To: Design
Subject: Direction-finding quadcopter, kick-off

Field teams lose their radio links to jammers and can't tell where the jamming comes from. They need a quadcopter with a directional antenna payload that takes a bearing on a transmitter, records a forward camera view and reports both. We plan 150 a year, as a middle-priced product: cost counts, but not above field reliability.

**Radio**
- It listens from 902 to 928 MHz, to horizontal and vertical signals alike.
- No radio on the aircraft may transmit in that band.

**Ratings**
- Payload: 0.5 kg.
- Supply: 14.8 V.
- Hover: 260 W, for 0.23 h with a fifth of the charge left.
- Thrust: 10 N at each rotor.

**Size and mass**
- At most 2.2 kg without propellers.
- Assembled, with propellers off, it must stand in a vehicle locker 550 long, 450 wide and 420 mm high.
- Ready to fly, it needs 50 mm of clear ground under the body.

**What it must take**
- The teams' stock propellers: 254 x 114 mm, self-tightening, M6, two of each hand. They must clear everything except their own motors by 15 mm.
- The computer our software runs on: 85 x 56 mm, M2.5 holes on 58 x 49 mm, with its accelerator board above it.

**Use and service**
- Outdoors in dry weather, up to 35 °C, from grass and gravel.
- Damaged landing gear must be replaceable on the assembled aircraft with hand tools.
- The computer must be reachable without unsoldering anything.

We are a small drone firm with printers, a light machine shop and an electronics bench. Outside suppliers offer machining, sheet metal, moulding, casting, composites, circuit boards and finishing.

## Design

**Turning the whole aircraft**

A directional antenna finds a bearing by being swept. I could put it on a turntable, but that adds a motor, an angle sensor and a coax that winds up. A quadcopter already yaws without limit and carries a compass, so I fix the antenna and turn the aircraft.

At 915 MHz a wave is 328 mm long. I take five elements: a 154 mm reflector (0.47 wave), a 148 mm driven pair and three 141 mm directors, in 3 mm brass rod on a 332 mm printed boom. The boom is rolled 45 degrees, so horizontal and vertical signals each arrive at half power. A second, crossed antenna would save that 3 dB but double the rods and need a second feed.

Slung under the battery with 50 mm of ground clearance, the rolled reflector takes 154 x sin 45 = 109 mm, so the battery rises from 61 to 159 mm. The compass mast would still be needed, and 364 + 98 = 462 mm would overrun the locker. The antenna goes on top.

The compass needs distance from the battery leads. A pair 10 mm apart carrying 18 A gives about 2e-7 x 18 x 0.01 / 0.16² = 1.4 µT at 160 mm. On the box roof, some 60 mm from those leads, it would be about 10 µT, half the earth's horizontal field. So the compass puck stands on an 8 mm carbon mast, in aluminium fittings.

**What the propellers leave free**

The propellers turn at the height of the receiver box, so the box and its cable loop set the motor diagonal. At 480 mm the motors stand 339 mm apart, and the blades pass the box by 30 mm and the loop by 20. At 450 mm the loop would have only about 7 mm. The locker would allow more than 550 mm, but longer arms only add weight and bend.

The parts add up to about 1.9 kg by estimate, against my budget of 1.8, so each rotor carries 4.7 N in hover. That takes 0.07 N m at about 6,000 rpm. A 2216 outrunner of 920 rpm a volt gives 0.0104 N m an ampere: 0.1 rated, and 0.155 at 15 A for the 10 N. It drives the propeller directly, on two 4 x 9 x 4 bearings. Motors come in right-hand and left-hand stud pairs, so drag tightens every propeller. Controller braking stays off, because it would unscrew them.

**Arms, deck and legs**

Ten newtons at 240 mm is 10 x 173 = 1,730 N mm at the root of the arm's free length. A carbon tube arm would do, but it needs a clamp at one end and a motor mount at the other. At 600 arms a year I mould both ends and the truss in one piece of PA6-GF30, over a 6 x 150 mm carbon rod. The rod alone would see 1,730 / 21.2 = 82 MPa and let the tip rise about 2.1 mm. With the truss I estimate 1.1 mm, still to be tested. The mould opens straight, so every window runs through and the walls carry 0.75 degrees of draft.

The arms are screwed between two 1.6 mm FR4 plates 17 mm apart. The lower plate is also the distribution board, plus on top and minus beneath, which saves a harness. Each controller is tied under its arm in the downwash, with a 25 A fuse in its red lead.

Each side stands on one 16 x 14 mm carbon leg, leaning 20 degrees, and a 250 mm skid with foam sleeves. Five times the weight at the end of one skid's sleeve gives 5 x 18.6 x 90 / 58 = 144 MPa where the skid leaves its tee, and about half that in the leg at its socket. Carbon tube, with several hundred MPa along its fibres, takes both, so the moulded tees and sockets and the deck are the places to watch. Their stresses under this load must be worked out before the moulds are cut. Sockets and tee halves are moulded, 300 and 600 a year. Two pinch screws and a lock screw hold the leg, all worked from outboard.

Each socket hangs on four screws from above. The inner two lie 12.5 mm inside the box's edge, and a whole upper plate would cover them by 6 mm, so that box and plate had to come off first. The plate therefore has a 30 mm notch in each side. A ball-ended key that leans out 20 degrees gains 44 x tan 20 = 16 mm on its way up to the box floor, and so passes the box. The signal leads come up through the same notches and are pushed aside for the key. At full thrust an arm presses 10 x 177 / 17 = 104 N into the plate, and the 28 mm left beside a notch carry that at 104 / (28 x 1.6) = 2.3 MPa, which is little for FR4 of some 300 MPa.

The battery hangs on two carbon rails between the legs, where it can be changed without touching the antenna. The need is 260 x 0.23 / 0.8 / 14.8 = 5.05 Ah; I take a 5.2 Ah pack of 500 g. Its tray slides 4 mm forward and 8 back between the hangers to trim the balance.

**A box that comes off its wiring**

The flight controller belongs in the middle, on foam on the upper plate. Two printed risers carry the box over it from the lower plate, so the payload doesn't load the plate under the gyroscopes. They are open at the top, so the leads are laid in, not threaded.

Everything wired but the camera stands on the box floor or on the rear wall that is part of it: computer, receiver, filter board, converter, fan and sockets. The camera looks forward from the shell's front wall, and its ribbon unplugs outside. One five-pin GX12 connector brings supply and serial link. The shell hooks on at the front and takes four screws at the rear. At 150 a year I print floor, shell, pedestal and boom in PETG, which needs no tooling. Holes in two prints don't line up exactly, so the M3 screws of shell and pedestal run in 3.6 mm holes.

The roof edge is bevelled because the rods slope past it. With the boom axis at 297 mm above ground they clear the bevel by 4 / √2 − 1.5 = 1.3 mm.

The payload electronics give off about 13 W. The 6 m³/h fan holds the air rise to about 7 K in free flow, and more behind its slots.

The antenna plugs into the pedestal with a vee-nosed tenon, drawn home by one screw. Telemetry is on 433 MHz and control on 2.4 GHz, clear of the listening band.

**Building it**

Supply leads are soldered to the bare lower plate first. Then come rails, landing gear, radios, arms, upper plate, flight controller and risers. The box floor is wired on the bench, lowered onto the risers and screwed from inside. Shell, payload plug, mast, antenna and battery follow; propellers go on in the field.

**Check against the brief**

- Band: antenna and filters are chosen for 902 to 928 MHz; reception in both polarisations is to be tested. No own transmitter in the band: met.
- Camera view and report: the computer can record the view, and the bearing can go out over the serial link and telemetry. Reporting the view is open: telemetry is too slow for live video, so either stills must suffice, which I have to ask, or a faster link must be added.
- Payload 0.5 kg: to be weighed. Box and antenna come to about 0.44 kg with half-filled prints, but nearer 0.6 kg if printed solid, which is too much, so the drawings must specify the infill.
- Supply 14.8 V: met. Peak current is 4 x 13 + 3 = 55 A, on 60 A plugs.
- Hover at 260 W: to be tested. The shafts take 4 x 0.07 x 628 = 176 W and the electronics about 20 W, so motors and controllers must reach 73 % efficiency.
- Hover for 0.23 h: not shown yet. 5.2 x 14.8 x 0.8 / 260 = 0.237 h leaves 3 % in hand, but if hover takes more than 267 W, a pack with more charge in the same size must be found. A 5 Ah pack would save about 20 g, but give 0.228 h and fall 1 % short. The pack must keep within the 140 x 52 x 44 mm drawn; its fit on the tray and the hover time are to be tested.
- Thrust of 10 N a rotor: within the motor's peak; to be tested on a stand.
- Mass under 2.2 kg: met, at about 1.9 kg by estimate.
- Locker: met, at 458 x 381 x 364 mm.
- Propellers: the M6 studs fit, and the least clearance is 20 mm, at the cable loop. Met as drawn; the loop hangs free, so its swing in the downwash is to be tested.
- Ground clearance: met under the battery strap, with 61 mm against 50. The battery plug hangs to 36 mm only while unplugged; for flight it goes into the frame plug, which is drawn at 94 mm. How low the joined leads hang is to be checked, and they must be tied up if they come below 50 mm.
- Computer: it fits its 58 x 49 mm holes. Met.
- Landing gear: met for legs, tees and skids, since a leg comes out with one key and brings the rest along. Met for the sockets too: a ball-ended key reaches the inner two screws of each through the upper plate's notches, and the outer two stand clear of the box. Strength on gravel is to be tested.
- Computer access: met, with no soldering. But ribbon, coax and puck must come off first, because the puck's cable stays with the aircraft.
- 35 °C: to be tested, above all a black PETG box in full sun. The fan slots keep it a dry-weather aircraft.
- Price, including three moulds at this volume: not costed.

Some weak spots stay open. The pedestal can turn (0.2 + 0.2) / 17 rad, or 1.4 degrees, on its pegs before it is tightened, and the boom about as much on the feed cover's, so each antenna must be aligned to the compass. The battery leads' field could add a few degrees more, and a steel screw sits within 20 mm of the compass; it must become brass. Bearing accuracy therefore has to be measured, against a limit that I still have to ask for. I estimate the arm's first bending mode near 50 Hz, which the rotors cross at 3,000 rpm on the way up to hover; if the first arms shake badly there, they must be stiffened. And landings bend the lower plate, so no rigid component is soldered to its deck.

design.py (build123d, millimetres) builds the pieces and their assembly, and ends with product, the parts list, where each made piece names the folder of its shop programs. Its other words: bodies: what moves as one, the first standing still; joins: how the copies of a body hold; joints: a tree, each at 0 in the pose drawn; cables: drawn only; order: each copy with the way it comes from, and how far; show: about six seconds of the product at work; in_place: wound, tied or threaded where it sits; yearly: how many are made in a year; spec: the ratings, loads, sizes and flows of such a product; drives: what moves each axis; tools: tool points with their payload; balances: it walks, flies, swims or balances. Part 1 of 4:

FILE: design.py
"""Direction-finding quadcopter: a 480 mm truss-arm frame under a printed receiver box and a five-element antenna."""
import math

from build123d import *


# Forward is +x, left is +y. The aircraft stands as it is stored: propellers off, battery unplugged.
# In the field four self-tightening 254 x 114 propellers, two of each hand, screw down on the motors' studs; they pass the box by 30 and its service loop by 20.
# Anticlockwise motors have right-hand studs and clockwise ones left-hand studs, so that its drag tightens each propeller.
UP = (Align.CENTER, Align.CENTER, Align.MIN)
DOWN = (Align.CENTER, Align.CENTER, Align.MAX)
SIDES = (1, -1)

# Fasteners
PITCH = {2: 0.4, 2.5: 0.45, 3: 0.5, 4: 0.7}
CLEAR = {2: 2.2, 2.5: 2.7, 3: 3.2, 4: 4.3}
WIDE_CLEAR = {2.2: 2.8, 3: 3.6}  # for the screws of shell, pedestal and feed cover, which join two prints: 0.6 of room, as in ISO 273 coarse
NUT = {2: (4, 1.6), 2.5: (5, 2), 3: (5.5, 2.4), 4: (7, 3.2)}  # across flats, height
NUT_PLAY = 0.3  # of a nut in its pocket, across flats
INSERT_L, INSERT_HOLE = 4, 6  # heat-set insert, and the depth of its hole
LEAD_IN = 0.4

# Centre plates
BOARD_T = 1.6
LOWER_TOP = 153
LOWER_Z = LOWER_TOP - BOARD_T
LOWER_OUTLINE = [(94, 27), (62, 27), (62, 35), (38, 59), (-38, 59), (-62, 35), (-62, 27), (-94, 27)]  # left half
LOWER_CORNER = 2
LOWER_SLOTS = [(76, 0, 28), (76, 17, 28), (76, -17, 28), (0, 0, 32), (0, 8, 24), (0, -8, 24)]  # x, y, length
SLOT_W = 3
TONGUE_HOLES = [(90, s * 23) for s in SIDES]
LOWER_WINDOW_X, LOWER_WINDOW = 34, (12, 20, 3)
ESC_PLUS, ESC_MINUS, ESC_HOLE = (24, 51), (22, 42), 2.2  # solder holes of the front left controller
MAIN_PLUS, MAIN_MINUS, MAIN_HOLE = (-68, -16), (-84.5, -16), 3.4
SPARE_HOLE_AT, SPARE_HOLE, PEG_PLAY = (27, 28), 3.1, 0.1  # plated holes in the deck; play of a peg in the plate
PAYLOAD_PLUS, PAYLOAD_MINUS, PAYLOAD_HOLE = (-86, 23), (-90.5, 23), 1.2  # solder holes of the payload's pair
LOBE_R, LOBE_HALF, WAIST = 67, 17.5, 42  # upper plate: reach and half width of a lobe, and the waist between two
LOBE_TAB = (3, 6)
LOBE_WINDOW = [(38, 0), (62, -12), (62, 12)]
UPPER_SLOT_Y, UPPER_SLOT = 36, (22, 5)
UPPER_NOTCH_Y, UPPER_NOTCH = 33.5, (30, 16, 2)  # inner edge; width, depth and corner. A key reaches the leg sockets' inner screws through them
UPPER_HATCH = 14
AERIAL_AT = (-16, -29)

# Arm: x runs out from the middle of the frame, z up from the lower plate
ARM_ANGLES = (-45, -135, 135, 45)  # front right, rear right, rear left, front left
MOTOR_R = 240
ROOT_H, ARM_RISE = 17, 6.5
PAD_D, PAD_T = 42, 4
PAD_TOP = ROOT_H + ARM_RISE
ARM_EAR, ARM_FOOT, ARM_ROOT, ARM_NECK = (31, 4), 59, 68, 216
ARM_WIDTHS = [(ARM_ROOT, LOBE_HALF), (100, 14), (132, 12.5), (205, 11)]  # x, half width
ARM_BELLY = [(90, 7.5), (120, 12)]  # x, z of the underside
ARM_SCREWS = [(63, 14), (63, -14), (35, 0)]  # the first two also hold the lower plate
ARM_WINDOW = [(39, 3.5), (58.5, 13.4), (59.5, 10), (65, 10)]  # left half
ARM_SEAT = 5  # depth of an insert's seat
ARM_PEGS, ARM_PEG = [(66.1, 6), (66.1, -6)], (2, 1.4)  # they locate the foot in the lower plate
ARM_RAIL, ARM_WEB, ARM_RIB, ARM_DRAFT = 3, 2.4, 1.2, 0.75
SPAR_D, SPAR_L, SPAR_X, SPAR_SKIN = 6, 150, 67, 1.1  # the carbon rod in the spine
SPINE, SPINE_CORNER, SPINE_PINS, SPINE_PIN_D = SPAR_D + 2 * SPAR_SKIN, 2.5, (55, 121), 2.4  # the mould's pins hold the rod at these distances from its root
TRUSS_BAY, TRUSS_BAYS, TRUSS_BRACED = 11, 13, 5
PAD_VENT_R, PAD_VENT_D, PAD_BORE = 12, 6, 8
UPPER_Z = LOWER_TOP + ROOT_H
UPPER_TOP = UPPER_Z + BOARD_T

# Motor, 2216 size: z up from the pad
MOTOR_D, BELL_WALL, MAGNET_T, AIR_GAP = 28, 1, 1.5, 0.5
STATOR_R = MOTOR_D / 2 - BELL_WALL - MAGNET_T - AIR_GAP
STACK_Z, STACK_H, TEETH, POLES = 7, 16, 12, 14
YOKE_R, TOOTH_W, COIL_W, COIL_END = 6.8, 1.6, 3.4, 1.6
BASE_H, TUBE_R = 4.8, 5.5
BELL_Z, BELL_TOP, RIM_TOP, SPOKE_TOP, HUB_TOP, STUD_TOP = 5.3, 24.5, 26, 28.5, 33, 40
HUB_D, HUB_FLATS, STUD_D, STUD_PITCH, STUD_DIMPLE, SPOKES = 8, 7, 6, 1, 2.4, 6  # propeller seat: 8 mm hub with flats, M6 stud
SHAFT_D, SHAFT_Z, SHAFT_TOP, CLIP_Z = 4, -0.8, 31, 0.4
BEARING_D, BEARING_W, RACE_D, BEARING_ZS = 9, 4, 5.6, (1.5, 19)  # size 684
MOTOR_HOLES = [(r * math.cos(math.radians(a)), r * math.sin(math.radians(a))) for r, a in ((8, 45), (9.5, 135), (8, 225), (9.5, 315))]  # M3 on the 16 x 19 cross
ESC_X, ESC, BULLET, BULLET_PITCH = 160, (46, 16, 5), (3.8, 8), 5
TIE_W, TIE_T = 3.6, 1.1
SAG = (0.4, 1, 1, 1)  # of each arm's supply leads
ARM_FUSE, ARM_FUSE_AT, ARM_FUSE_DIP = (4.2, 16), (66, 22, 6), 8  # in the red lead, beside the arm's foot: diameter and length over its sleeve

# Landing gear: in a leg's own frame z runs up the leg from the skid's axis
SKID_Y, SKID_D, SKID_L, TUBE_WALL = 100, 10, 250, 1
SLEEVE_D, SLEEVE_BORE, SLEEVE_L, SLEEVE_BANDS, SLEEVE_GROOVE, SLEEVE_EDGE = 18, 9.2, 90, 6, (3, 1), 1.5
SKID_Z = SLEEVE_D / 2
CAP_D, CAP_L, CAP_END, RUBBER_BORE = 12, 12, 2, 9.5  # caps and grommets stretch over the 10 mm tubes
LEG_D, LEG_L, LEG_LEAN = 16, 140, 20
LEG_START, LEG_HOLE, PIN_HOLE = 6.5, 5, 2.6  # a screw crosses the leg this far from each end
TEE_HALF_L, TEE_H, TEE_WALL, TEE_GAP, TEE_DRAFT = 24, 30, 2, 0.6, 1.5
TEE_EAR, TEE_EAR_X, TEE_EAR_Z, TEE_EAR_SEAT = (31, 8, 5), 11.5, 25.5, 3
TEE_CROSS_Z, TEE_BOSS, TEE_CROSS_SEAT = LEG_START + LEG_HOLE, (8.6, 11.2), 9.7
TEE_GUSSET = (4, 1.2)  # reach along leg and skid; thickness in each half
TEE_RELIEF = (0.25, 16)  # depth and top of the relief round the leg's end, which lets the cross screw squeeze the skid
LEG_RUN = (LOWER_Z - SKID_Z) / math.cos(math.radians(LEG_LEAN))
SOCKET_Y = SKID_Y - LEG_RUN * math.sin(math.radians(LEG_LEAN))
SOCKET_D, SOCKET_L, SOCKET_FLANGE, SOCKET_FLANGE_Y, SOCKET_DRAFT = 22, 22, (37.5, 25, 4.4), -3, 0.75
SOCKET_EAR, SOCKET_PINCH, SOCKET_SLIT, SOCKET_RIB, SOCKET_KEEL = (35, 10), (13.5, 17), (2, 16), (2, 2.5), 3
SOCKET_CORE, SOCKET_CORES = (6.5, 4, 3.4), [(s * 12.75, -0.5) for s in SIDES]
SOCKET_PIN, SOCKET_PIN_AT = (2.6, 6), (0, -10.4)  # cores out the boss above its insert: diameter and depth
SOCKET_STOCK = 0.5  # left in the seat for the drill
SOCKET_STOP = LEG_RUN - LEG_START - LEG_L
SOCKET_LOCK_Z, SOCKET_LOCK_SEAT, SOCKET_LOCK_SINK = -SOCKET_STOP - LEG_HOLE, 10, 5  # the lock screw's head is sunk in the outboard gusset: its seat's y and diameter
SOCKET_SEAT = SOCKET_L - SOCKET_STOP - 0.15  # the leg's chamfer stops on the cone that the drill leaves
SOCKET_BOSS, SOCKET_PEGS, SOCKET_PEG = (7, 13.5), [(4, 37), (-4, 37)], (3, 1.8, 1.4)  # for the lock screw's insert; conical pegs: root, tip, height
SOCKET_MIDDLE = 46
SOCKET_SCREWS = [(x, SOCKET_MIDDLE + y) for x in (12, -12) for y in (8.5, -8.5)]

# Rails and battery
RAIL_D, RAIL_Y, RAIL_Z, RAIL_L, RAIL_FRONT = 10, 25, 139, 230, 138
HANGER_X, HANGER_D, HANGER_T, HANGER_BORE, HANGER_SCREW = 41, 20, 7, 14, 6.5
BATTERY, BATTERY_X, BATTERY_Z = (140, 52, 44), 2, 63
BATTERY_PAD_T, TRAY = 2, (84, 56, 3)
TRAY_Z = BATTERY_Z + BATTERY[2] + BATTERY_PAD_T
TRAY_TOP = TRAY_Z + TRAY[2]
TRAY_CORNER, TRAY_SLOT, TRAY_SINK = 4, (30, 12), 6.8
BRIDGE_X, BRIDGE_T, BRIDGE_RING, BRIDGE_BAR, BRIDGE_JAW, BRIDGE_PINCH, SLIT = 26, 8, 16, 7, (5, 15), 11, 1.2
TRAY_SCREWS = [(x * BRIDGE_X, y * 15) for x in SIDES for y in SIDES]
STRAP_W, STRAP_T, STRAP_LAP = 22, 1.5, 42

# Avionics
FOAM_PAD = (18, 14, 1.5)
CONTROLLER, CONTROLLER_WALL = (85, 44, 12.5), 1.2
CONTROLLER_Z = UPPER_TOP + FOAM_PAD[2]
CONTROLLER_TOP_SOCKETS = [(6, -15), (-6, -15), (-6, 15), (6, 15), (18, -15)]  # four motor outputs, control receiver
TELEMETRY_SOCKET, CONTROLLER_REAR_PITCH = (-30, 15), 12  # at the rear: navigation, payload, power module
CONTROLLER_PORTS = [(-6, 7, 4), (6, 9, 4), (26, 11, 8)]  # x, width, height of the right side's sockets
PLUG_T, PLUG_L, PLUG_DEPTH, PLUG_GRIP, PLUG_SHROUD = 3, 7, 4, 0.04, 0.7
PLUG_WAYS = {"Signal": (4, 1.25), "Telemetry": (6, 1.25), "Navigation": (10, 1.25), "Power": (6, 2)}  # contacts and pitch: JST GH, and CLIK-Mate for the supply
RADIO, RADIO_AT = (40, 22, 10), (-84, 7)
RADIO_TIES, TIE_SLOT = (-72, -86), (4.4, 1.6)  # two ties draw the radio onto its pad, through slots in the plate
RADIO_AERIAL = (6, 58, 14)  # diameter, length, lean
RC_RECEIVER, RC_RECEIVER_AT = (26, 15, 5), (8, -21)
POWER_MODULE, POWER_MODULE_AT = (11, 20, 28), (-108, -16, 130)
MAIN_D, MAIN_SPREAD = 4, 5  # 12 AWG battery leads
XT60, XT60_PINS, XT60_BEVEL, XT60_SHEATH = (8, 16, 16), 7.2, 2.5, 8  # XT60 battery plug
XT60_PLUS, XT60_MINUS = (0, -XT60_PINS / 2), (0, XT60_PINS / 2)  # in both halves plus lies on the square side, and minus on the bevelled one
FRAME_PLUG_AT, BATTERY_PLUG_AT = (-140, -16, 94), (-52, -8, 44)

# Receiver box
RISER_XS, RISER_Y, RISER_POST, RISER_H, RISER_BAR, RISER_SCREW_Y, RISER_SINK = (54, -58), 19, (9, 8), 46, 9, 14, 1
FLOOR_Z, FLOOR_T = LOWER_TOP + RISER_H - RISER_SINK, 3
FLOOR_TOP = FLOOR_Z + FLOOR_T
BOX_REAR, BOX_FRONT, BOX_HALF, BOX_H, BOX_WALL, BOX_CORNER = -72, 60, 50, 48, 2.4, 7
BOX_KNEE, BOX_BROW, BOX_BEVEL = 28, 12, (6, 6)  # the front leans back above the knee; the roof's bevel, across and down
ROOF_Z = FLOOR_TOP + BOX_H
PANEL_HALF, PANEL_H, PANEL_ROOT = 42.5, 41, 2  # the rear wall stands on the floor, and carries the fan and both sockets
BOX_SCREWS, BOX_POST = [(s * 39, z) for s in SIDES for z in (6, 35)], (7.6, 35)  # y, z on the rear wall; depth and inner face of the shell's posts
TOE_Y, TOE, HOOK, SHELL_SLIDE = 32, (4, 10, 1), (8.5, 6), 4  # toe: reach, width, height of its tip; hook: reach, height
ROOF_T, ROOF_PAD = 5.4, (19, -22, 32)  # the roof is thicker under mast and antenna: front, right and left edge
BOX_NICK, BOX_NICK_X = (12, 2), -20
FLOOR_LIP, FLOOR_PLAY = (100, 1.6, 3), 0.25
FLOOR_VENTS, FLOOR_VENT = (7, 7), (34, 3)  # number and pitch; length and width
BOSS_D, BOSS_H = 6.5, 5
BOARDS_Z = FLOOR_TOP + BOSS_H
COMPUTER, COMPUTER_AT, COMPUTER_GAP, ACCELERATOR_L = (85, 56), (5, -17), 16, 65
COMPUTER_HOLES = [(x, y * 24.5) for x in (39, -19) for y in SIDES]  # M2.5 on 58 x 49
HEADER_PITCH, HEADER_COLUMNS, HEADER_H, HEADER_PIN, HEADER_AT = 2.54, 20, 8.5, (0.64, 6), (10, -24.5)  # the 40-pin header, pin 1 at the front, inboard
HEADER = (HEADER_COLUMNS * HEADER_PITCH, 2 * HEADER_PITCH, HEADER_H)
HEADER_WAYS, HEADER_KEY = 10, 7  # one plug on pins 1 to 10: 5 V on 2 and 4, ground on 6 and 9, serial on 8 and 10; pin 7 is drawn out and its way is blocked
HEADER_PLUG = (HEADER_WAYS / 2 * HEADER_PITCH, HEADER[1], 12)
SHROUD_H, SHROUD_WALL, SHROUD_ROOF, SHROUD_FOOT, SHROUD_PLAY = 7.6, 1.6, 1.2, 2, 0.25  # round the header
CSI_AT, CSI, PCIE_AT, PCIE = (-6, 17), (3, 19, 4), (40, -2), (3, 12, 2)  # flat-cable sockets of camera and accelerator
COOLER, COOLER_AT, COOLER_PINS = (46, 26, 9), (11, -6), [(31, -16), (-9, 4)]
USB_AT, USB_PLUG, MICRO_PLUG = (-45, -1, 13), (12, 4.5), (6.8, 1.8)  # USB-A and micro USB
RF_BOARD, RF_AT, RF_GAP, RF_CORNER = (60, 30), (18, 29), 10, 3
RF_HOLES = [(x * 27, y * 12) for x in SIDES for y in SIDES]
RF_JACK_X, RF_LINE_Y, RF_POWER_AT = 25.5, -3, (-14, 10.5)
CAN, CAN_T, CAN_BEND, CAN_NOTCH = (40, 16, 5), 0.3, 0.3, (3, 1)
CONVERTER, CONVERTER_AT, CONVERTER_HOLES = (24, 22), (-45, 34), [(9, 8), (-9, -8)]
CONVERTER_TERMINALS, CONVERTER_SOCKETS, TERMINAL_H = [(8, -6.5), (-8, 6.5)], [(0, 8), (-8.5, -1.5)], 7  # in, out to the computer; out to filter and fan
FAN_S, FAN_T, FAN_P, FAN_HOLE, FAN_BORE, FAN_HUB, FAN_BLADES, FAN_ARM = 30, 7, 24, 3.2, 27.6, 16, 7, 1.8  # a driver passes it to the floor's screw
FAN_CHORD, FAN_PITCH = 7, 30
FAN_AT, FAN_SLOTS = (-18, 24), [(-9, 16), (-4.5, 24), (0, 26), (4.5, 24), (9, 16)]  # y, z on the rear wall
SMA_AT, SMA_THREAD, SMA_HOLE, SMA_HEX = (5, 30), 6.35, 6.5, 8  # SMA, 1/4-36
GX_AT, GX_THREAD, GX_PITCH, GX_HOLE = (26.5, 22), 12, 1, 12.2  # GX12-5, the box's one connector to the aircraft: y, z on the rear wall
GX_FLANGE, GX_FRONT, GX_BACK, GX_CUP, GX_BORE, GX_NUT, GX_PANEL = (15, 2), 9.5, 6.5, 3.5, 9.6, (14, 2), 2  # its socket
GX_STOP, GX_NOSE, GX_BODY, GX_L, GX_CABLE, GX_RING = 8.5, 9.3, 13, 34, 5, (15, 3.5)  # its plug
GX_WAYS, GX_CIRCLE, GX_PIN, GX_PLUS, GX_MINUS, GX_SERIAL = 5, 5.4, 0.9, 1, 2, 4  # the serial link takes pins 3 to 5
GX_SLEEVE = (5.2, 3.5, 14)  # heat-shrink tube under the plug's clamp: outside, bore, length
CAMERA, CAMERA_Z, CAMERA_SPACER = (25, 24, 1.2), 19, 10  # the lens's height above the shell's rim
CAMERA_HOLES = [(y * 10.5, z) for y in SIDES for z in (5, -7.5)]  # M2 on 21 x 12.5
CAMERA_DROP, RIBBON, RIBBON_Z = 4, (17, 2), 5

# Mast
MAST_AT, MAST_D, MAST_L, MAST_BORE = (-60, 15), 8, 98, 8.1
FOOT_D, FOOT_WAIST, FOOT_FLANGE, FOOT_GROOVE, FOOT_H = 22, 13, 2.6, 2.5, 9.5
FOOT_PILOT, FOOT_PCD, FOOT_FLOOR = (11, 8.5), 16.5, -7  # the socket reaches down through the roof
FOOT_SET_Z = (FOOT_FLANGE + FOOT_GROOVE + FOOT_H) / 2
HEAD_D, HEAD_DEPTH, HEAD_L, HEAD_NECK, PLATTER_D, PLATTER_Z, HEAD_H, HEAD_SCREW_Z = 14, 10, 11.5, 9, 29, 15.5, 18.5, 5
HEAD_SKIRT, HEAD_BLEND = (11, 12), 1.5
MAST_PIN_L, MAST_PIN_TIP = 12, 3.9  # at each end a screw crosses the tube and seats on the far side of the bore
HEAD_Z = ROOF_Z + FOOT_FLOOR + MAST_L - HEAD_DEPTH
PUCK_D, PUCK_UP, PUCK_DOWN, PUCK_WALL = 48, 9, 6.5, 1.2
PUCK_SCREWS, PUCK_BOSS = [(0, 11), (0, -11)], (5, 4.2)  # they clock the compass on the platter
PUCK_Z = HEAD_Z + HEAD_H + PUCK_DOWN
EDGE = 0.5

# Antenna: in the boom's own frame x runs forward from the reflector and y along the rods
PEDESTAL, PEDESTAL_X, PEDESTAL_CORNER = (32, 22, 27), -7, 2.5
PEDESTAL_SCREWS = [(x * 12, y * 7) for x in SIDES for y in SIDES]
PEDESTAL_PEGS, PEG = [(0, 8.5), (0, -8.5)], (3, 2)
PEG_HOLE, PEG_SLOT, PEG_DEPTH = 3.4, 4.2, 2.6  # of two printed pegs one locates in a hole, and the other clocks in a slot of that width and this length
TENON, TENON_PLAY, TENON_VEE, TENON_INSERT_L = (18, 12, 20), 0.2, 3.5, 6
CROSS_Z, CROSS_SINK = 11, 3.5
BOOM_X, BOOM_Z, BOOM_ROLL, BOOM_T = -43, 297, 45, 15  # at this height the lower rods just clear the bevel of the roof
BOOM_HALF, BULGE_HALF = 7.5, 15.5
BOOM_OUTLINE = [(-22, 1.5), (-7, BOOM_HALF), (7, BOOM_HALF), (59, BULGE_HALF), (74, BULGE_HALF), (85, BOOM_HALF), (252, BOOM_HALF), (310, 0.8)]
STATIONS = (0, 67, 93, 156, 232)  # reflector, driven element, three directors
ROD_D, REFLECTOR_L, DRIVEN_L, DIRECTOR_L, FEED_GAP = 3, 154, 72, 141, 4
GLAND_THREAD, GLAND_PITCH, GLAND_STUB, GLAND_HEX, GLAND_NUT_D, GLAND_NUT_Z, GLAND_H = 8, 1.25, 6, 11, 14.5, 5.5, 18
GLAND_CORE, GLAND_NECK, GLAND_SEAL = 6.8, (10, 13), (6, 7, 15)  # tap drill; diameter, top; diameter, bottom, top
FEED_ROOM, CHOKE, CHOKE_X, COAX_D, COAX_WAY = (4, 12, 8), (7, 12), 51.5, 2.8, (6, 3.4)
COLLAR, COLLAR_PLAY = (7, 5), 0.2  # diameter and width of a feed collar
COVER_T, COVER_XS, COVER_FORK = 4, (9, 76), 10
COVER_SCREWS = [(x, y * s) for x, y in ((18, 5), (55, 10)) for s in SIDES]
COVER_PEGS = [(42, 8), (42, -8)]
GUSSET = [(9, -7), (9, -10.5), (23, -16), (23, -7)]
GUSSET_GROOVES, GUSSET_GROOVE = (1.5, 3.5), (9, 1, 0.8)  # their middles, in from the slanted edge; length, width and depth


def both_sides(half):
    """A closed outline from its left half."""
    return [*half, *[(x, -y) for x, y in reversed(half)]]


def between(a, b, x):
    return a[1] + (b[1] - a[1]) * (x - a[0]) / (b[0] - a[0])


def turned(points, angle):
    c, s = math.cos(math.radians(angle)), math.sin(math.radians(angle))
    return [(x * c - y * s, x * s + y * c) for x, y in points]


def shifted(points, by):
    return [(x + by[0], y + by[1]) for x, y in points]


def level(points, z):
    return [(x, y, z) for x, y in points]


ARM_BOLTS = [p for a in ARM_ANGLES for p in turned(ARM_SCREWS[:2], a)]
HANGER_BOLTS = [(x * HANGER_X, y * RAIL_Y + s * HANGER_SCREW) for y in SIDES for x in SIDES for s in SIDES]
SOCKET_BOLTS = [*SOCKET_SCREWS, *turned(SOCKET_SCREWS, 180)]
ARM_PEG_HOLES = [p for a in ARM_ANGLES for p in turned(ARM_PEGS, a)]
RISER_BOLTS = [(x, s * RISER_SCREW_Y) for x in RISER_XS for s in SIDES]
RISER_TOPS = [(x, s * RISER_Y) for x in RISER_XS for s in SIDES]
QUARTERS = [(1, -1), (-1, -1), (-1, 1), (1, 1)]  # in the order of the arms
ESC_PADS = [[(sx * x, sy * y) for x, y in (ESC_PLUS, ESC_MINUS)] for sx, sy in QUARTERS]
DECK_HOLES = [*SOCKET_PEGS, *turned(SOCKET_PEGS, 180), *[(sx * SPARE_HOLE_AT[0], sy * SPARE_HOLE_AT[1]) for sx, sy in QUARTERS]]
BOARD_BOSSES = [*shifted(COMPUTER_HOLES, COMPUTER_AT), *shifted(RF_HOLES, RF_AT), *shifted(CONVERTER_HOLES, CONVERTER_AT)]
FOOT_HOLES = [turned([(FOOT_PCD / 2, 0)], a)[0] for a in (0, 120, 240)]
FAN_HOLES = [(x * FAN_P / 2, y * FAN_P / 2) for x in SIDES for y in SIDES]
ARM_TOP_LINE = ((ARM_ROOT, ROOT_H), (ARM_NECK, PAD_TOP))
ARM_UNDER_LINE = (ARM_BELLY[-1], (ARM_NECK, PAD_TOP - PAD_T))
ARM_SLOPE = math.degrees(math.atan2(ARM_RISE, ARM_NECK - ARM_ROOT))
ARM_BACK = Pos(SPAR_X, 0, between(*ARM_TOP_LINE, SPAR_X)) * Rot(0, -ARM_SLOPE, 0)  # on the arm's back, over the root of its rod
SPAR = ARM_BACK * Pos(0, 0, -SPINE / 2) * Rot(0, 90, 0)
SOCKET_TOP = Plane(Rot(-LEG_LEAN, 0, 0))  # the lower plate's underside, in a leg socket's frame


# ---------------------------------------------------------------- airframe

def arm_plan():
    flare = turned([(PAD_D / 2, 0)], 140)[0]
    flare = (MOTOR_R + flare[0], flare[1])
    with BuildSketch() as plan:
        with BuildLine():
            Polyline((ARM_EAR[0], 0), ARM_EAR, (ARM_FOOT, LOBE_HALF), ARM_WIDTHS[0])
            ThreePointArc(*ARM_WIDTHS[:3])
            side = Line(*ARM_WIDTHS[2:])
            TangentArc(side @ 1, flare, tangent=side % 1)
            RadiusArc(flare, (MOTOR_R + PAD_D / 2, 0), PAD_D / 2)
            mirror(about=Plane.XZ)
        make_face()
    return plan.sketch


def arm_windows():
    """The openings of the truss: braced bays at the root, a zigzag beyond."""
    plan = arm_plan()
    half = lambda x: next(between(a, b, x) for a, b in zip(ARM_WIDTHS, ARM_WIDTHS[1:]) if x <= b[0] or b is ARM_WIDTHS[-1]) - ARM_RAIL / 2
    nodes = [ARM_ROOT + k * TRUSS_BAY for k in range(TRUSS_BAYS + 1)]
    with BuildSketch() as windows:
        add(plan)
        offset(amount=-ARM_RAIL, kind=Kind.INTERSECTION)
        with Locations((nodes[0], ARM_WEB / 2)):
            Rectangle(nodes[-1] - nodes[0], LOBE_HALF, align=(Align.MIN, Align.MIN), mode=Mode.INTERSECT)
        for k, (a, b) in enumerate(zip(nodes, nodes[1:])):
            p, q = (Vector(a, 0), Vector(b, half(b))) if k % 2 else (Vector(a, half(a)), Vector(b, 0))
            with Locations((p + q) / 2):
                Rectangle((q - p).length, ARM_RIB, rotation=math.degrees(math.atan2(q.Y - p.Y, q.X - p.X)), mode=Mode.SUBTRACT)
        with Locations(*[(x, 0) for x in nodes[:TRUSS_BRACED + 1]]):
            Rectangle(ARM_RIB, 2 * LOBE_HALF, mode=Mode.SUBTRACT)
        mirror(about=Plane.XZ)
    return windows.sketch


def make_spar():
    with BuildPart() as spar:
        Cylinder(SPAR_D / 2, SPAR_L, align=UP)
    return spar.part


def make_arm():
    """It is moulded over a carbon rod, which runs in the spine from the root to the pad and takes the thrust."""
    plan, windows = arm_plan(), arm_windows()
    tip, ear = MOTOR_R + PAD_D, ROOT_H - PAD_T
    with BuildPart() as spine:
        with BuildSketch(Plane(ARM_BACK)):
            with Locations((SPAR_L / 2, 0)):
                Rectangle(SPAR_L + 2 * SPAR_SKIN, SPINE)
        extrude(amount=-SPINE, taper=ARM_DRAFT)
        fillet(spine.edges().filter_by(lambda e: e.length > SPAR_L).sort_by(Axis.Z)[:2], SPINE_CORNER)
        with Locations((ARM_NECK, 0, PAD_TOP)):
            Box(PAD_D, PAD_D, PAD_T, align=UP, mode=Mode.SUBTRACT)
    with BuildPart() as arm:
        with BuildSketch(Plane.XY.offset(PAD_TOP)):
            add(plan)
        extrude(amount=-PAD_TOP, taper=ARM_DRAFT)
        with BuildSketch(Plane.XZ):  # the side view: ear, foot, belly and rising back
            with BuildLine():
                Polyline(ARM_BELLY[-1], ARM_UNDER_LINE[1], (tip, PAD_TOP - PAD_T), (tip, PAD_TOP), ARM_TOP_LINE[1], ARM_TOP_LINE[0], (0, ROOT_H), (0, ear),
                         (ARM_FOOT - 9, ear), (ARM_FOOT - 0.5, ear - PAD_T), (ARM_FOOT, 0), (ARM_ROOT, 0))
                ThreePointArc((ARM_ROOT, 0), *ARM_BELLY)
            make_face()
        extrude(amount=PAD_D, both=True, mode=Mode.INTERSECT)
        with BuildSketch():
            add(windows)
            Polygon(*both_sides(ARM_WINDOW)[::-1], align=None)
        extrude(amount=PAD_TOP, taper=ARM_DRAFT, mode=Mode.SUBTRACT)
        add(spine.part)
        with Locations(SPAR):
            Cylinder(SPAR_D / 2, SPAR_L, align=UP, mode=Mode.SUBTRACT)
        with Locations(*[(SPAR_X + x, 0) for x in SPINE_PINS]):
            Hole(SPINE_PIN_D / 2)
        with Locations(*ARM_PEGS):
            Cylinder(ARM_PEG[0] / 2, ARM_PEG[1], align=DOWN)
        chamfer(arm.edges().group_by(Axis.Z)[0], 0.3)
        with Locations(*level(ARM_SCREWS, ROOT_H)):
            Cylinder(3.5 / 2, ARM_SEAT, align=DOWN, mode=Mode.SUBTRACT)  # seats of the M2.5 inserts
        with Locations(*ARM_SCREWS[:2]):
            Cylinder(3.5 / 2, ARM_SEAT, align=UP, mode=Mode.SUBTRACT)
            Cone(3.4 / 2, 3 / 2, ROOT_H - ARM_SEAT, align=UP, mode=Mode.SUBTRACT)
        with Locations((MOTOR_R, 0)):
            with Locations(*MOTOR_HOLES):
                Hole(CLEAR[3] / 2)
        with BuildSketch(Plane.XY.offset(PAD_TOP - PAD_T)):
            with Locations((MOTOR_R, 0)):
                Circle(PAD_BORE / 2)
                with PolarLocations(PAD_VENT_R, 4):
                    Circle(PAD_VENT_D / 2)
        extrude(amount=PAD_T, taper=ARM_DRAFT, mode=Mode.SUBTRACT)
    return arm.part


def lower_plate_outline():
    with BuildSketch() as plate:
        Polygon(*both_sides(LOWER_OUTLINE), align=None)
        fillet(plate.vertices(), LOWER_CORNER)
        for x, y, length in LOWER_SLOTS:
            with Locations((x, y)):
                SlotOverall(length, SLOT_W, mode=Mode.SUBTRACT)
        with Locations(*[(s * LOWER_WINDOW_X, 0) for s in SIDES]):
            RectangleRounded(*LOWER_WINDOW, mode=Mode.SUBTRACT)
        with Locations(*[(x, RADIO_AT[1] + s * (RADIO[1] + TIE_T) / 2) for x in RADIO_TIES for s in SIDES]):
            SlotOverall(*TIE_SLOT, mode=Mode.SUBTRACT)
    return plate.sketch


def make_lower_plate():
    """The power distribution board: plus on top, minus beneath. The legs bend its deck, so its only part, the payload's fuse, lies on the rear tongue."""
    outline = lower_plate_outline()
    with BuildPart() as plate:
        extrude(outline, amount=BOARD_T, dir=(0, 0, 1))
        for places, d in ((ARM_BOLTS + HANGER_BOLTS + SOCKET_BOLTS, CLEAR[2.5]), (RISER_BOLTS, CLEAR[3]), ([p for pair in ESC_PADS for p in pair], ESC_HOLE),
                          ([MAIN_PLUS, MAIN_MINUS], MAIN_HOLE), ([PAYLOAD_PLUS, PAYLOAD_MINUS], PAYLOAD_HOLE), (ARM_PEG_HOLES, ARM_PEG[0] + PEG_PLAY), (DECK_HOLES, SPARE_HOLE),
                          (TONGUE_HOLES, CLEAR[2])):
            with Locations(*places):
                Hole(d / 2)
    return plate.part


def upper_plate_outline():
    with BuildSketch() as window:
        Polygon(*LOBE_WINDOW, align=None)
        fillet(window.vertices(), 2.5)
    reach, half = LOBE_R + LOBE_TAB[0], LOBE_TAB[1] / 2
    lobe = [(LOBE_R, -LOBE_HALF), (LOBE_R, -half), (reach, -half), (reach, half), (LOBE_R, half), (LOBE_R, LOBE_HALF)]
    with BuildSketch() as plate:
        with BuildLine():
            for a in ARM_ANGLES:
                Polyline(*turned(lobe, a))
                ThreePointArc(turned(lobe, a)[-1], turned([(WAIST, 0)], a + 45)[0], turned(lobe, a + 90)[0])
        make_face()
        fillet(plate.vertices(), 1)
        with PolarLocations(0, 4, 45):
            add(window.sketch, mode=Mode.SUBTRACT)
        with PolarLocations(UPPER_SLOT_Y, 2):  # front and rear
            SlotOverall(*UPPER_SLOT, rotation=90, mode=Mode.SUBTRACT)
        with Locations(*[(0, s * (UPPER_NOTCH_Y + UPPER_NOTCH[1] / 2)) for s in SIDES]):
            RectangleRounded(*UPPER_NOTCH, mode=Mode.SUBTRACT)  # open to the plate's edge; the signal leads come up here
        RectangleRounded(UPPER_HATCH, UPPER_HATCH, 2, mode=Mode.SUBTRACT)
    return plate.sketch


def make_upper_plate():
    outline = upper_plate_outline()
    with BuildPart() as plate:
        extrude(outline, amount=BOARD_T, dir=(0, 0, 1))
        with Locations(*[p for a in ARM_ANGLES for p in turned(ARM_SCREWS, a)]):
            Hole(CLEAR[2.5] / 2)
        with Locations(AERIAL_AT):
            Hole(CLEAR[4] / 2)
    return plate.part


def make_tube(d, length, holes=()):
    """Carbon tube, bought cut to length; its cross holes are drilled in one jig, along y."""
    with BuildPart() as tube:
        Cylinder(d / 2, length, align=UP)
        chamfer(tube.edges().filter_by(GeomType.CIRCLE), 0.3)
        Hole(d / 2 - TUBE_WALL)
        for z in holes:
            with Locations(Location((0, 0, z), (90, 0, 0))):
                Hole(PIN_HOLE / 2)
    return tube.part


def leg_socket_moulding():
    """Origin: where the leg's axis, z, meets the lower plate; y is outboard."""
    mouth, high = Plane.XY.offset(-SOCKET_L), SOCKET_L + SOCKET_D / 3
    with BuildPart() as socket:
        with BuildSketch(mouth.offset(high)):
            with Locations((0, SOCKET_FLANGE_Y)):
                RectangleRounded(*SOCKET_FLANGE[:2], 3)
        extrude(amount=-SOCKET_L, taper=SOCKET_DRAFT)
        split(bisect_by=SOCKET_TOP.offset(-SOCKET_FLANGE[2]))
        with BuildSketch(mouth):
            Circle(SOCKET_D / 2)
        extrude(amount=high, taper=-SOCKET_DRAFT)
        with BuildSketch(mouth):  # ears; inboard, each has a channel that keeps its nut from turning
            with Locations((0, -NUT[2.5][1] / 2)):
                Rectangle(SOCKET_EAR[0], SOCKET_EAR[1] + NUT[2.5][1])
            with Locations(*[(s * SOCKET_PINCH[0], -SOCKET_EAR[1] / 2 - NUT[2.5][1]) for s in SIDES]):
                Rectangle(NUT[2.5][0] + 1.5 * NUT_PLAY, 2 * NUT[2.5][1], mode=Mode.SUBTRACT)
        extrude(amount=high, taper=-SOCKET_DRAFT)
        with BuildSketch(mouth):  # boss of the lock screw's insert
            with Locations((0, 0.2 - SOCKET_BOSS[1])):
                Rectangle(SOCKET_BOSS[0], SOCKET_BOSS[1] - LEG_D / 2, align=(Align.CENTER, Align.MIN))
        extrude(amount=high, taper=-SOCKET_DRAFT)
        for angle, foot, proud, width in ((90, 0, 0.5, SOCKET_KEEL), (230, 3, -0.3, SOCKET_RIB[0]), (310, 3, -0.3, SOCKET_RIB[0])):  # gussets; the outboard one runs down to the mouth
            for z, reach, wide in ((foot - SOCKET_L, proud, width - 0.6), (0, SOCKET_RIB[1], width)):
                with BuildSketch(Plane(Pos(0, 0, z) * Rot(0, 0, angle))):
                    Rectangle(SOCKET_D / 2 + reach, wide, align=(Align.MIN, Align.CENTER))
            loft()
        split(bisect_by=SOCKET_TOP, keep=Keep.BOTTOM)
        with BuildSketch(mouth):  # the leg's seat, cored undersize, and its lead-in
            Circle(LEG_D / 2 - SOCKET_STOCK)
        extrude(amount=high, taper=SOCKET_DRAFT, mode=Mode.SUBTRACT)
        with Locations(mouth):
            Cone(LEG_D / 2 + 0.6, LEG_D / 2 - 0.9, 1.5, align=UP, mode=Mode.SUBTRACT)
        with BuildSketch(Plane.XY.offset(-SOCKET_CORE[2])):  # the lumps over the ears are cored out
            with Locations(*SOCKET_CORES):
                RectangleRounded(*SOCKET_CORE[:2], 1)
        extrude(amount=high, taper=-2 * SOCKET_DRAFT, mode=Mode.SUBTRACT)
        with BuildSketch(Plane.XY.offset(-SOCKET_PIN[1])):
            with Locations(SOCKET_PIN_AT):
                Circle(SOCKET_PIN[0] / 2)
        extrude(amount=high, taper=-2 * SOCKET_DRAFT, mode=Mode.SUBTRACT)
        with BuildSketch(Plane.YZ) as slit:
            with Locations((0, -SOCKET_L)):
                Trapezoid(SOCKET_SLIT[0] + 0.4, SOCKET_SLIT[1], 90 - SOCKET_DRAFT, align=(Align.CENTER, Align.MIN))
            fillet(slit.vertices().group_by(Axis.Y)[-1], 0.45 * SOCKET_SLIT[0])
        extrude(amount=SOCKET_FLANGE[0], both=True, mode=Mode.SUBTRACT)
        with Locations(SOCKET_TOP):
            with Locations(*shifted(SOCKET_PEGS, (0, -SOCKET_Y))):
                Cone(SOCKET_PEG[0] / 2, SOCKET_PEG[1] / 2, SOCKET_PEG[2], align=UP)
    return socket.part


def drill_hole(d, depth):
    """The room that a 118 degree drill leaves below z = 0."""
    with BuildPart() as hole:
        with BuildSketch(Plane.XZ):
            Polygon((0, 0), (0, -depth - 0.3 * d), (d / 2, -depth), (d / 2, 0), align=None)
        revolve()
    return hole.part


def make_leg_socket():
    """Two screws draw the slit barrel onto the leg, and a third crosses the leg. All three are worked from outboard, so a leg is changed on the built aircraft."""
    moulding, seat, insert_hole = leg_socket_moulding(), drill_hole(LEG_D, SOCKET_SEAT), drill_hole(3.5, ARM_SEAT)
    lock_insert_hole = drill_hole(3.5, INSERT_L)
    with BuildPart() as socket:
        add(moulding)
        with Locations(Location((0, 0, -SOCKET_L), (180, 0, 0))):
            add(seat, mode=Mode.SUBTRACT)
        with Locations(*[Location((s * SOCKET_PINCH[0], 0, -SOCKET_PINCH[1]), (90, 0, 0)) for s in SIDES]):
            Hole(CLEAR[2.5] / 2)
        with Locations(Location((0, -SOCKET_BOSS[1], SOCKET_LOCK_Z), (90, 0, 0))):
            add(lock_insert_hole, mode=Mode.SUBTRACT)  # the screw draws the insert against its floor
            Hole(CLEAR[2.5] / 2)
        with Locations(Location((0, SOCKET_LOCK_SEAT, SOCKET_LOCK_Z), (-90, 0, 0))):
            Cylinder(SOCKET_LOCK_SINK / 2, SOCKET_D / 2, align=UP, mode=Mode.SUBTRACT)
        with Locations(SOCKET_TOP):
            with Locations(*shifted(SOCKET_SCREWS, (0, -SOCKET_Y))):
                add(insert_hole, mode=Mode.SUBTRACT)
    return socket.part


def tee_hollow():
    """The seats of skid and leg in a tee; the leg stands on the floor between them."""
    r, (relief, top) = LEG_D / 2, TEE_RELIEF
    with BuildPart() as hollow:
        Cylinder(SKID_D / 2, 4 * TEE_HALF_L, rotation=(0, 90, 0))
        with BuildSketch(Plane.XZ):
            Polygon((0, LEG_START - 0.3), (r + relief, LEG_START), (r + relief, top), (r, top + 1), (r, 2 * TEE_H), (0, 2 * TEE_H), align=None)
        revolve()
    return hollow.part


def make_tee_half():
    """Two like halves close round leg and skid, and the cross screw passes through the leg; each pocket takes a screw's head or a nut."""
    hollow, slope = tee_hollow(), math.tan(math.radians(TEE_DRAFT))
    r, big = SKID_D / 2 + TEE_WALL, LEG_D / 2 + TEE_WALL
    face = Plane((0, TEE_GAP / 2, 0), (1, 0, 0), (0, 1, 0))
    screws = [(TEE_EAR_X, TEE_EAR_Z, TEE_EAR_SEAT), (-TEE_EAR_X, TEE_EAR_Z, TEE_EAR_SEAT), (0, TEE_CROSS_Z, TEE_CROSS_SEAT)]
    with BuildPart() as tee:
        with BuildSketch():
            Polygon((TEE_HALF_L, 0), (TEE_HALF_L - r * slope, r), (r * slope - TEE_HALF_L, r), (-TEE_HALF_L, 0), align=None)
        revolve(axis=Axis.X)
        with BuildSketch(Plane.XZ):
            Polygon((0, 0), (r - 0.5, 0), (big, LEG_START + 1), (big, TEE_H), (0, TEE_H + big * slope), align=None)
        revolve()
        with BuildSketch(face):
            with Locations((0, -TEE_EAR_Z)):
                RectangleRounded(*TEE_EAR[:2], 1)
        extrude(amount=TEE_EAR[2] - TEE_GAP / 2, taper=TEE_DRAFT)
        with BuildSketch(Plane((0, TEE_BOSS[1], TEE_CROSS_Z), (1, 0, 0), (0, -1, 0))):
            Circle(TEE_BOSS[0] / 2)
        extrude(amount=TEE_BOSS[1] / 2, taper=-TEE_DRAFT)
        with BuildSketch(face):  # gussets between the two barrels
            with Locations((0, 1 - r)):
                Trapezoid(2 * (big + TEE_GUSSET[0] + 1), TEE_GUSSET[0] + 2, 45, align=(Align.CENTER, Align.MIN), rotation=180)
        extrude(amount=TEE_GUSSET[1], taper=TEE_DRAFT)
        add(hollow, mode=Mode.SUBTRACT)
        split(bisect_by=face)
        for x, z, seat in screws:
            with BuildSketch(Plane((x, seat, z), (1, 0, 0), (0, 1, 0))):
                RegularPolygon((NUT[2.5][0] + NUT_PLAY) / 2, 6, major_radius=False, rotation=30)
            extrude(amount=big, taper=-TEE_DRAFT, mode=Mode.SUBTRACT)
            with Locations(Location((x, 0, z), (90, 0, 0))):
                Hole(CLEAR[2.5] / 2)
    return tee.part


def make_skid_sleeve():
    """Grooved foam tube, bought cut to length."""
    with BuildPart() as sleeve:
        Cylinder(SLEEVE_D / 2, SLEEVE_L, align=UP)
        fillet(sleeve.edges().filter_by(GeomType.CIRCLE), SLEEVE_EDGE)
        with Locations(*[(0, 0, k * SLEEVE_L / SLEEVE_BANDS) for k in range(1, SLEEVE_BANDS)]):
            Torus(SLEEVE_D / 2 - SLEEVE_GROOVE[1] + SLEEVE_GROOVE[0] / 2, SLEEVE_GROOVE[0] / 2, mode=Mode.SUBTRACT)
        Hole(SLEEVE_BORE / 2)
    return sleeve.part


def make_skid_cap():
    with BuildPart() as cap:
        with Locations((0, 0, CAP_END)):
            Cylinder(CAP_D / 2, CAP_L, align=DOWN)
        fillet(cap.edges().group_by(Axis.Z)[-1], 1)
        Cylinder(RUBBER_BORE / 2, CAP_L, align=DOWN, mode=Mode.SUBTRACT)
    return cap.part


def make_rail_hanger():
    """Origin: on the rail's axis."""
    top = LOWER_Z - RAIL_Z
    with BuildPart() as hanger:
        with BuildSketch(Plane.YZ):
            Circle(HANGER_D / 2)
            Rectangle(HANGER_D, top, align=(Align.CENTER, Align.MIN))
            Circle(HANGER_BORE / 2, mode=Mode.SUBTRACT)
        extrude(amount=HANGER_T / 2, both=True)
        chamfer(hanger.edges().filter_by(GeomType.CIRCLE).filter_by(lambda e: e.radius < HANGER_D / 2 - 1), LEAD_IN)
        with Locations(*[(0, s * HANGER_SCREW, top) for s in SIDES]):
            Cylinder(3.5 / 2, INSERT_HOLE, align=DOWN, mode=Mode.SUBTRACT)
    return hanger.part


def make_grommet(hole, bore, panel):
    with BuildPart() as grommet:
        Cylinder(hole / 2 + 1.5, panel + 3)
        fillet(grommet.edges().filter_by(GeomType.CIRCLE), 0.7)
        Cylinder(hole, panel, mode=Mode.SUBTRACT)
        Cylinder(hole / 2, panel)
        Cylinder(bore / 2, panel + 3, mode=Mode.SUBTRACT)
    return grommet.part


def make_tray_bridge():
    """Origin: between the rails' axes. Its two jaws pinch the rails."""
    drop, inside = RAIL_Z - TRAY_TOP, RAIL_Y - BRIDGE_RING / 2
    with BuildPart() as bridge:
        with BuildSketch(Plane.YZ):
            Polygon((0, -drop), (RAIL_Y - SLIT / 2, -drop), (RAIL_Y - SLIT / 2, -BRIDGE_JAW[1]), (RAIL_Y + BRIDGE_JAW[0], -BRIDGE_JAW[1]), (RAIL_Y + BRIDGE_JAW[0], 0), (inside, 0),
                    (inside, BRIDGE_BAR + 3 - drop), (inside - 3, BRIDGE_BAR - drop), (0, BRIDGE_BAR - drop), align=None)
            with Locations((RAIL_Y, 0)):
                Circle(BRIDGE_RING / 2)
                Circle(RAIL_D / 2 + 0.05, mode=Mode.SUBTRACT)
                Rectangle(SLIT, drop, align=(Align.CENTER, Align.MAX), mode=Mode.SUBTRACT)
        extrude(amount=BRIDGE_T / 2, both=True)
        with BuildSketch(Plane((0, inside, -BRIDGE_PINCH), (1, 0, 0), (0, 1, 0))):
            RegularPolygon((NUT[2.5][0] + NUT_PLAY) / 2, 6, major_radius=False, rotation=30)
        extrude(amount=NUT[2.5][1] + 1, mode=Mode.SUBTRACT)
        with Locations(Location((0, RAIL_Y, -BRIDGE_PINCH), (90, 0, 0))):
            Cylinder(CLEAR[2.5] / 2, BRIDGE_RING, mode=Mode.SUBTRACT)
        with Locations((0, TRAY_SCREWS[0][1], -drop)):
            Cylinder(4 / 2, INSERT_HOLE, align=UP, mode=Mode.SUBTRACT)
        mirror(about=Plane.XZ)
    return bridge.part


def tray_outline():
    with BuildSketch() as tray:
        RectangleRounded(*TRAY[:2], TRAY_CORNER)
        with Locations(*[(0, s * (BATTERY[1] / 2 + 5)) for s in SIDES]):
            RectangleRounded(STRAP_W + 6, 10, 2.5, mode=Mode.SUBTRACT)  # the strap lies in these notches
        SlotOverall(*TRAY_SLOT, mode=Mode.SUBTRACT)
    return tray.sketch

def make_battery_tray():
    outline = tray_outline()
    with BuildPart() as tray:
        extrude(outline, amount=TRAY[2])
        with Locations(*[Pos(x, y, 0) * Rot(180, 0, 0) for x, y in TRAY_SCREWS]):
            CounterSinkHole(CLEAR[3] / 2, TRAY_SINK / 2, TRAY[2], 90)  # the heads lie flush above the battery's pad
    return tray.part


def battery_pad_outline():
    with BuildSketch() as pad:
        RectangleRounded(TRAY[0] - 4, BATTERY[1] - 2, TRAY_CORNER)
    return pad.sketch


def make_battery_pad():
    outline = battery_pad_outline()
    with BuildPart() as pad:
        extrude(outline, amount=BATTERY_PAD_T)
    return pad.part


def make_battery():
    with BuildPart() as battery:
        Box(*BATTERY, align=UP)
        fillet(battery.edges(), 2)
    return battery.part


def make_battery_strap():
    tall = TRAY_TOP - BATTERY_Z
    with BuildPart() as strap:
        with BuildSketch(Plane.YZ):
            with Locations((0, tall / 2)):
                RectangleRounded(BATTERY[1] + 2 * STRAP_T, tall + 2 * STRAP_T, STRAP_T + 1)
                Rectangle(BATTERY[1], tall, mode=Mode.SUBTRACT)
            with Locations((-BATTERY[1] / 2 - STRAP_T, tall / 2)):
                RectangleRounded(2 * STRAP_T, STRAP_LAP, 1)  # its end laps over on the right side
        extrude(amount=STRAP_W / 2, both=True)
    return strap.part


# ---------------------------------------------------------------- motor, a bought unit

def make_motor_base():
    top = BEARING_ZS[1] + BEARING_W
    with BuildPart() as base:
        with BuildSketch(Plane.XZ):
            Polygon((BEARING_D / 2, 0), (MOTOR_D / 2 - 1.5, 0), (MOTOR_D / 2, 2), (MOTOR_D / 2, BASE_H), (YOKE_R - 0.3, BASE_H), (YOKE_R - 0.3, STACK_Z), (TUBE_R, STACK_Z), (TUBE_R, top),
                    (BEARING_D / 2, top), (BEARING_D / 2, BEARING_ZS[1]), (BEARING_D / 2 - 0.8, BEARING_ZS[1]), (BEARING_D / 2 - 0.8, BEARING_ZS[0] + BEARING_W),
                    (BEARING_D / 2, BEARING_ZS[0] + BEARING_W), align=None)
        revolve()
        with PolarLocations(MOTOR_D / 2 - 1, 4):
            Box(10, 7, BASE_H - 1.4, align=UP, mode=Mode.SUBTRACT)  # air inlets; the leads leave through one
        with PolarLocations(MOTOR_D / 2 - 3.8, 4):
            Box(4, 6, BASE_H, align=UP, mode=Mode.SUBTRACT)
        with Locations(*MOTOR_HOLES):
            Cylinder(3 / 2, BASE_H, align=UP, mode=Mode.SUBTRACT)
    return base.part


def make_motor_stator():
    with BuildPart() as stator:
        with BuildSketch(Plane.XY.offset(STACK_Z)):
            Circle(STATOR_R)
            Circle(STATOR_R - 0.8, mode=Mode.SUBTRACT)
            with PolarLocations(STATOR_R, TEETH, 180 / TEETH):
                Rectangle(3, 1.2, mode=Mode.SUBTRACT)
            with PolarLocations((YOKE_R + STATOR_R) / 2 - 0.4, TEETH):
                Rectangle(STATOR_R - YOKE_R, TOOTH_W)
            Circle(YOKE_R)
            Circle(TUBE_R, mode=Mode.SUBTRACT)
        extrude(amount=STACK_H)
    return stator.part


def make_motor_winding():
    with BuildPart() as coil:
        with BuildSketch(Plane((YOKE_R + 0.2, 0, STACK_Z + STACK_H / 2), (0, 0, 1), (1, 0, 0))):
            SlotOverall(STACK_H + 2 * COIL_END, COIL_W)
            Rectangle(STACK_H, TOOTH_W, mode=Mode.SUBTRACT)
        extrude(amount=STATOR_R - YOKE_R - 1.2)
    with BuildPart() as winding:
        with BuildSketch(Plane.XY.offset(STACK_Z - 1.2)):  # the links between the coils
            Circle(YOKE_R + 1.4)
            Circle(YOKE_R + 0.6, mode=Mode.SUBTRACT)
        extrude(amount=0.8)
        with PolarLocations(0, TEETH):
            add(coil.part)
    return winding.part


def make_ring(outside, bore, length):
    with BuildPart() as ring:
        Cylinder(outside / 2, length, align=UP)
        Hole(bore / 2)
    return ring.part


def make_motor_magnets():
    """Fourteen magnets in their spacing comb."""
    outside = MOTOR_D / 2 - BELL_WALL
    with BuildPart() as magnets:
        with BuildSketch(Plane.XY.offset(STACK_Z)):
            Circle(outside)
            Circle(outside - MAGNET_T, mode=Mode.SUBTRACT)
        extrude(amount=STACK_H + 0.5)
        with Locations((0, 0, STACK_Z)):
            with PolarLocations(outside, POLES):
                Box(4, 1.2, STACK_H, align=UP, mode=Mode.SUBTRACT)
    return magnets.part


def make_motor_cap(left_hand=False):
    """A dimple in the stud's end marks the left-hand thread."""
    r, race = MOTOR_D / 2, BEARING_ZS[1] + BEARING_W
    under = BELL_TOP + 0.6
    with BuildPart() as cap:
        with BuildSketch(Plane.XZ):
            Polygon((0, race), (RACE_D / 2, race), (RACE_D / 2, under), (r - 1.6, under), (r - 1.6, race + 0.5), (r - BELL_WALL, race + 0.5), (r - BELL_WALL, BELL_TOP), (r, BELL_TOP),
                    (r, RIM_TOP - 0.4), (r - 0.4, RIM_TOP), (r - 3, RIM_TOP + 1.3), (HUB_D / 2 + 1.5, SPOKE_TOP), (0, SPOKE_TOP), align=None)
        revolve()
        with BuildSketch(Plane.XY.offset(under)) as vents:
            Circle(r - 1.6)
            Circle(HUB_D / 2 + 1, mode=Mode.SUBTRACT)
            with PolarLocations(r / 2, SPOKES):
                Rectangle(r, 1.6, mode=Mode.SUBTRACT)
            fillet(vents.vertices(), 1)
        extrude(amount=SPOKE_TOP, mode=Mode.SUBTRACT)
        with BuildSketch(Plane.XY.offset(SPOKE_TOP)):
            Circle(HUB_D / 2)
            Rectangle(HUB_FLATS, HUB_D + 1, mode=Mode.INTERSECT)
        extrude(amount=HUB_TOP - SPOKE_TOP)
        with Locations((0, 0, HUB_TOP)):
            Cylinder(STUD_D / 2, STUD_TOP - HUB_TOP, align=UP)
        chamfer(cap.edges().group_by(Axis.Z)[-1], 0.6)
        Cylinder(SHAFT_D / 2, SHAFT_TOP, align=UP, mode=Mode.SUBTRACT)
        if left_hand:
            with Locations((0, 0, STUD_TOP)):
                Cone(0.2, STUD_DIMPLE / 2, 1, align=DOWN, mode=Mode.SUBTRACT)
    return cap.part


def make_motor_shaft():
    with BuildPart() as shaft:
        with Locations((0, 0, SHAFT_Z)):
            Cylinder(SHAFT_D / 2, SHAFT_TOP - SHAFT_Z, align=UP)
        chamfer(shaft.edges().filter_by(GeomType.CIRCLE), 0.3)
        with BuildSketch(Plane.XY.offset(CLIP_Z - 0.05)):
            Circle(SHAFT_D)
            Circle(3.2 / 2, mode=Mode.SUBTRACT)
        extrude(amount=0.65, mode=Mode.SUBTRACT)
    return shaft.part


def make_motor_circlip():
    with BuildPart() as clip:
        with BuildSketch():
            Circle(7 / 2)
            Circle(3.2 / 2, mode=Mode.SUBTRACT)
            Rectangle(7, 2.7, align=(Align.MIN, Align.CENTER), mode=Mode.SUBTRACT)
        extrude(amount=0.6)
    return clip.part


def make_speed_controller():
    """A sleeved board; its back lies on z = 0."""
    with BuildPart() as esc:
        Box(*ESC, align=DOWN)
        with Locations(*[(s * (ESC[0] / 2 - 9), 0, -ESC[2]) for s in SIDES]):
            Box(5, ESC[1], 2, mode=Mode.SUBTRACT)  # the sleeve draws in between the board and its connectors
        fillet(esc.edges().filter_by(Axis.X).group_by(Axis.Z)[-1], 1)
        with Locations(*[Location((ESC[0] / 2, k * BULLET_PITCH, -ESC[2] / 2), (0, 90, 0)) for k in (-1, 0, 1)]):
            Cylinder(BULLET[0] / 2, BULLET[1], align=UP)  # the phases' bullet plugs, in their sleeves
    return esc.part


def make_arm_fuse():
    """An axial fuse, spliced into the lead under adhesive heat-shrink."""
    with BuildPart() as fuse:
        Cylinder(ARM_FUSE[0] / 2, ARM_FUSE[1], align=UP)
        fillet(fuse.edges().filter_by(GeomType.CIRCLE), 0.7)
    return fuse.part


def make_tie(loop, head):
    """A cable tie drawn tight round an outline (y, z), with its head under the point given."""
    with BuildPart() as tie:
        with BuildSketch(Plane.YZ):
            inside = Polygon(*loop, align=None)
            offset(amount=TIE_T)
            add(inside, mode=Mode.SUBTRACT)
        extrude(amount=TIE_W / 2, both=True)
        with Locations((0, head[0], head[1] - TIE_T / 2)):
            Box(TIE_W + 2, 6, 4.5, align=DOWN)
    return tie.part


def make_cable_tie():
    half, x = between(*ARM_WIDTHS[2:], ESC_X - TIE_W), ESC_X - TIE_W
    rail = SPINE - between(*ARM_TOP_LINE, x) + between(*ARM_UNDER_LINE, x)
    side = [(ESC[1] / 2, -ESC[2]), (half, rail), (half, SPINE)]
    return make_tie([*side, *[(-y, z) for y, z in reversed(side)]], (ESC[1] / 2 - 3, -ESC[2]))


def make_radio_tie():
    half, top = RADIO[1] / 2, BOARD_T + FOAM_PAD[2] + RADIO[2]
    return make_tie([(half, 0), (half, top), (-half, top), (-half, 0)], (0, 0))


# ---------------------------------------------------------------- avionics, bought units

def make_foam_pad():
    with BuildPart() as pad:
        Box(*FOAM_PAD, align=UP)
    return pad.part


REAR_SOCKETS = [Location(Plane((-CONTROLLER[0] / 2, k * CONTROLLER_REAR_PITCH, CONTROLLER[2] / 2), (0, 1, 0), (-1, 0, 0))) for k in (1, 0, -1)]
CONTROLLER_SOCKETS = {"Signal": [*[Pos(x, y, CONTROLLER[2]) for x, y in CONTROLLER_TOP_SOCKETS], REAR_SOCKETS[1]], "Telemetry": [Pos(*TELEMETRY_SOCKET, CONTROLLER[2])],
                      "Navigation": [REAR_SOCKETS[0]], "Power": [REAR_SOCKETS[2]]}
SPARE_SOCKETS = [Pos(x, y, CONTROLLER[2]) for x, y in ((-30, -15), (-18, -15), (30, -15), (-18, 15), (18, 15), (30, 15), (-12, 0), (0, 0), (12, 0))]
ALL_SOCKETS = [*CONTROLLER_SOCKETS.items(), ("Signal", SPARE_SOCKETS)]
PLUG_W = {kind: (ways + 1) * pitch for kind, (ways, pitch) in PLUG_WAYS.items()}


def make_signal_plug(kind, grip=0):
    """A keyed plug; z = 0 is its socket's mouth, and the socket is narrower by its grip."""
    with BuildPart() as plug:
        with BuildSketch(Plane.XY.offset(-PLUG_DEPTH)):
            half, thick = (PLUG_W[kind] - grip) / 2, PLUG_T / 2
            Polygon((-half, -thick), (half, -thick), (half, thick - 1), (half - 1, thick), (1 - half, thick), (-half, thick - 1), align=None)
        extrude(amount=PLUG_L)
    return plug.part


def make_controller_case():
    with BuildPart() as case:
        Box(*CONTROLLER, align=UP)
        chamfer(case.edges().filter_by(Axis.Z), 2)
        with Locations((0, 0, CONTROLLER[2] / 2)):
            Box(*[v - 2 * CONTROLLER_WALL for v in (CONTROLLER[0] - 1, CONTROLLER[1], CONTROLLER[2])], mode=Mode.SUBTRACT)
        for kind, places in ALL_SOCKETS:
            with Locations(*places):
                Box(PLUG_W[kind] + 2 * PLUG_SHROUD, PLUG_T + 2 * PLUG_SHROUD, 2, align=DOWN, mode=Mode.SUBTRACT)
        for x, w, h in CONTROLLER_PORTS:
            with Locations((x, -CONTROLLER[1] / 2, CONTROLLER[2] / 2)):
                Box(w, 4, h, mode=Mode.SUBTRACT)
    return case.part


def make_controller_board():
    plugs, top = {kind: make_signal_plug(kind, PLUG_GRIP) for kind in PLUG_WAYS}, CONTROLLER_WALL + BOARD_T
    with BuildPart() as board:
        with Locations((0, 0, CONTROLLER_WALL)):
            Box(CONTROLLER[0] - 1 - 2 * CONTROLLER_WALL, CONTROLLER[1] - 2 * CONTROLLER_WALL, BOARD_T, align=UP)
        with Locations((-26, 0, top), (26, 0, top)):
            Box(14, 14, 3, align=UP)  # processor; gyroscope, accelerometer and barometer
        for kind, places in ALL_SOCKETS:
            with Locations(*places):
                Box(PLUG_W[kind] + 2 * PLUG_SHROUD, PLUG_T + 2 * PLUG_SHROUD, CONTROLLER[2] - top, align=DOWN)
        with Locations((2 + CONTROLLER_WALL - CONTROLLER[0] / 2 + 2, 0, top)):
            Box(4, 3 * CONTROLLER_REAR_PITCH, 2, align=UP)
        for x, w, h in CONTROLLER_PORTS:
            with Locations((x, 2.2 - CONTROLLER[1] / 2, CONTROLLER[2] / 2)):
                Box(w, 3.6, h)
                with Locations((0, -1, 0)):
                    Box(w - 1.4, 3.6, h - 1.4, mode=Mode.SUBTRACT)
            with Locations((x, 2.8 - CONTROLLER[1] / 2, top)):
                Box(w, 2.4, 1.6, align=UP)
        for kind, places in ALL_SOCKETS:
            with Locations(*places):
                add(plugs[kind], mode=Mode.SUBTRACT)
    return board.part


def make_control_receiver():
    with BuildPart() as receiver:
        Box(*RC_RECEIVER, align=UP)
        fillet(receiver.edges(), 1.5)
    return receiver.part


def make_telemetry_radio():
    with BuildPart() as radio:
        Box(*RADIO, align=UP)
        fillet(radio.edges(), 1.5)
        with Locations(Location((-RADIO[0] / 2, 0, RADIO[2] / 2), (0, -90, 0))):
            Cylinder(SMA_THREAD / 2, 4, align=UP)
    return radio.part
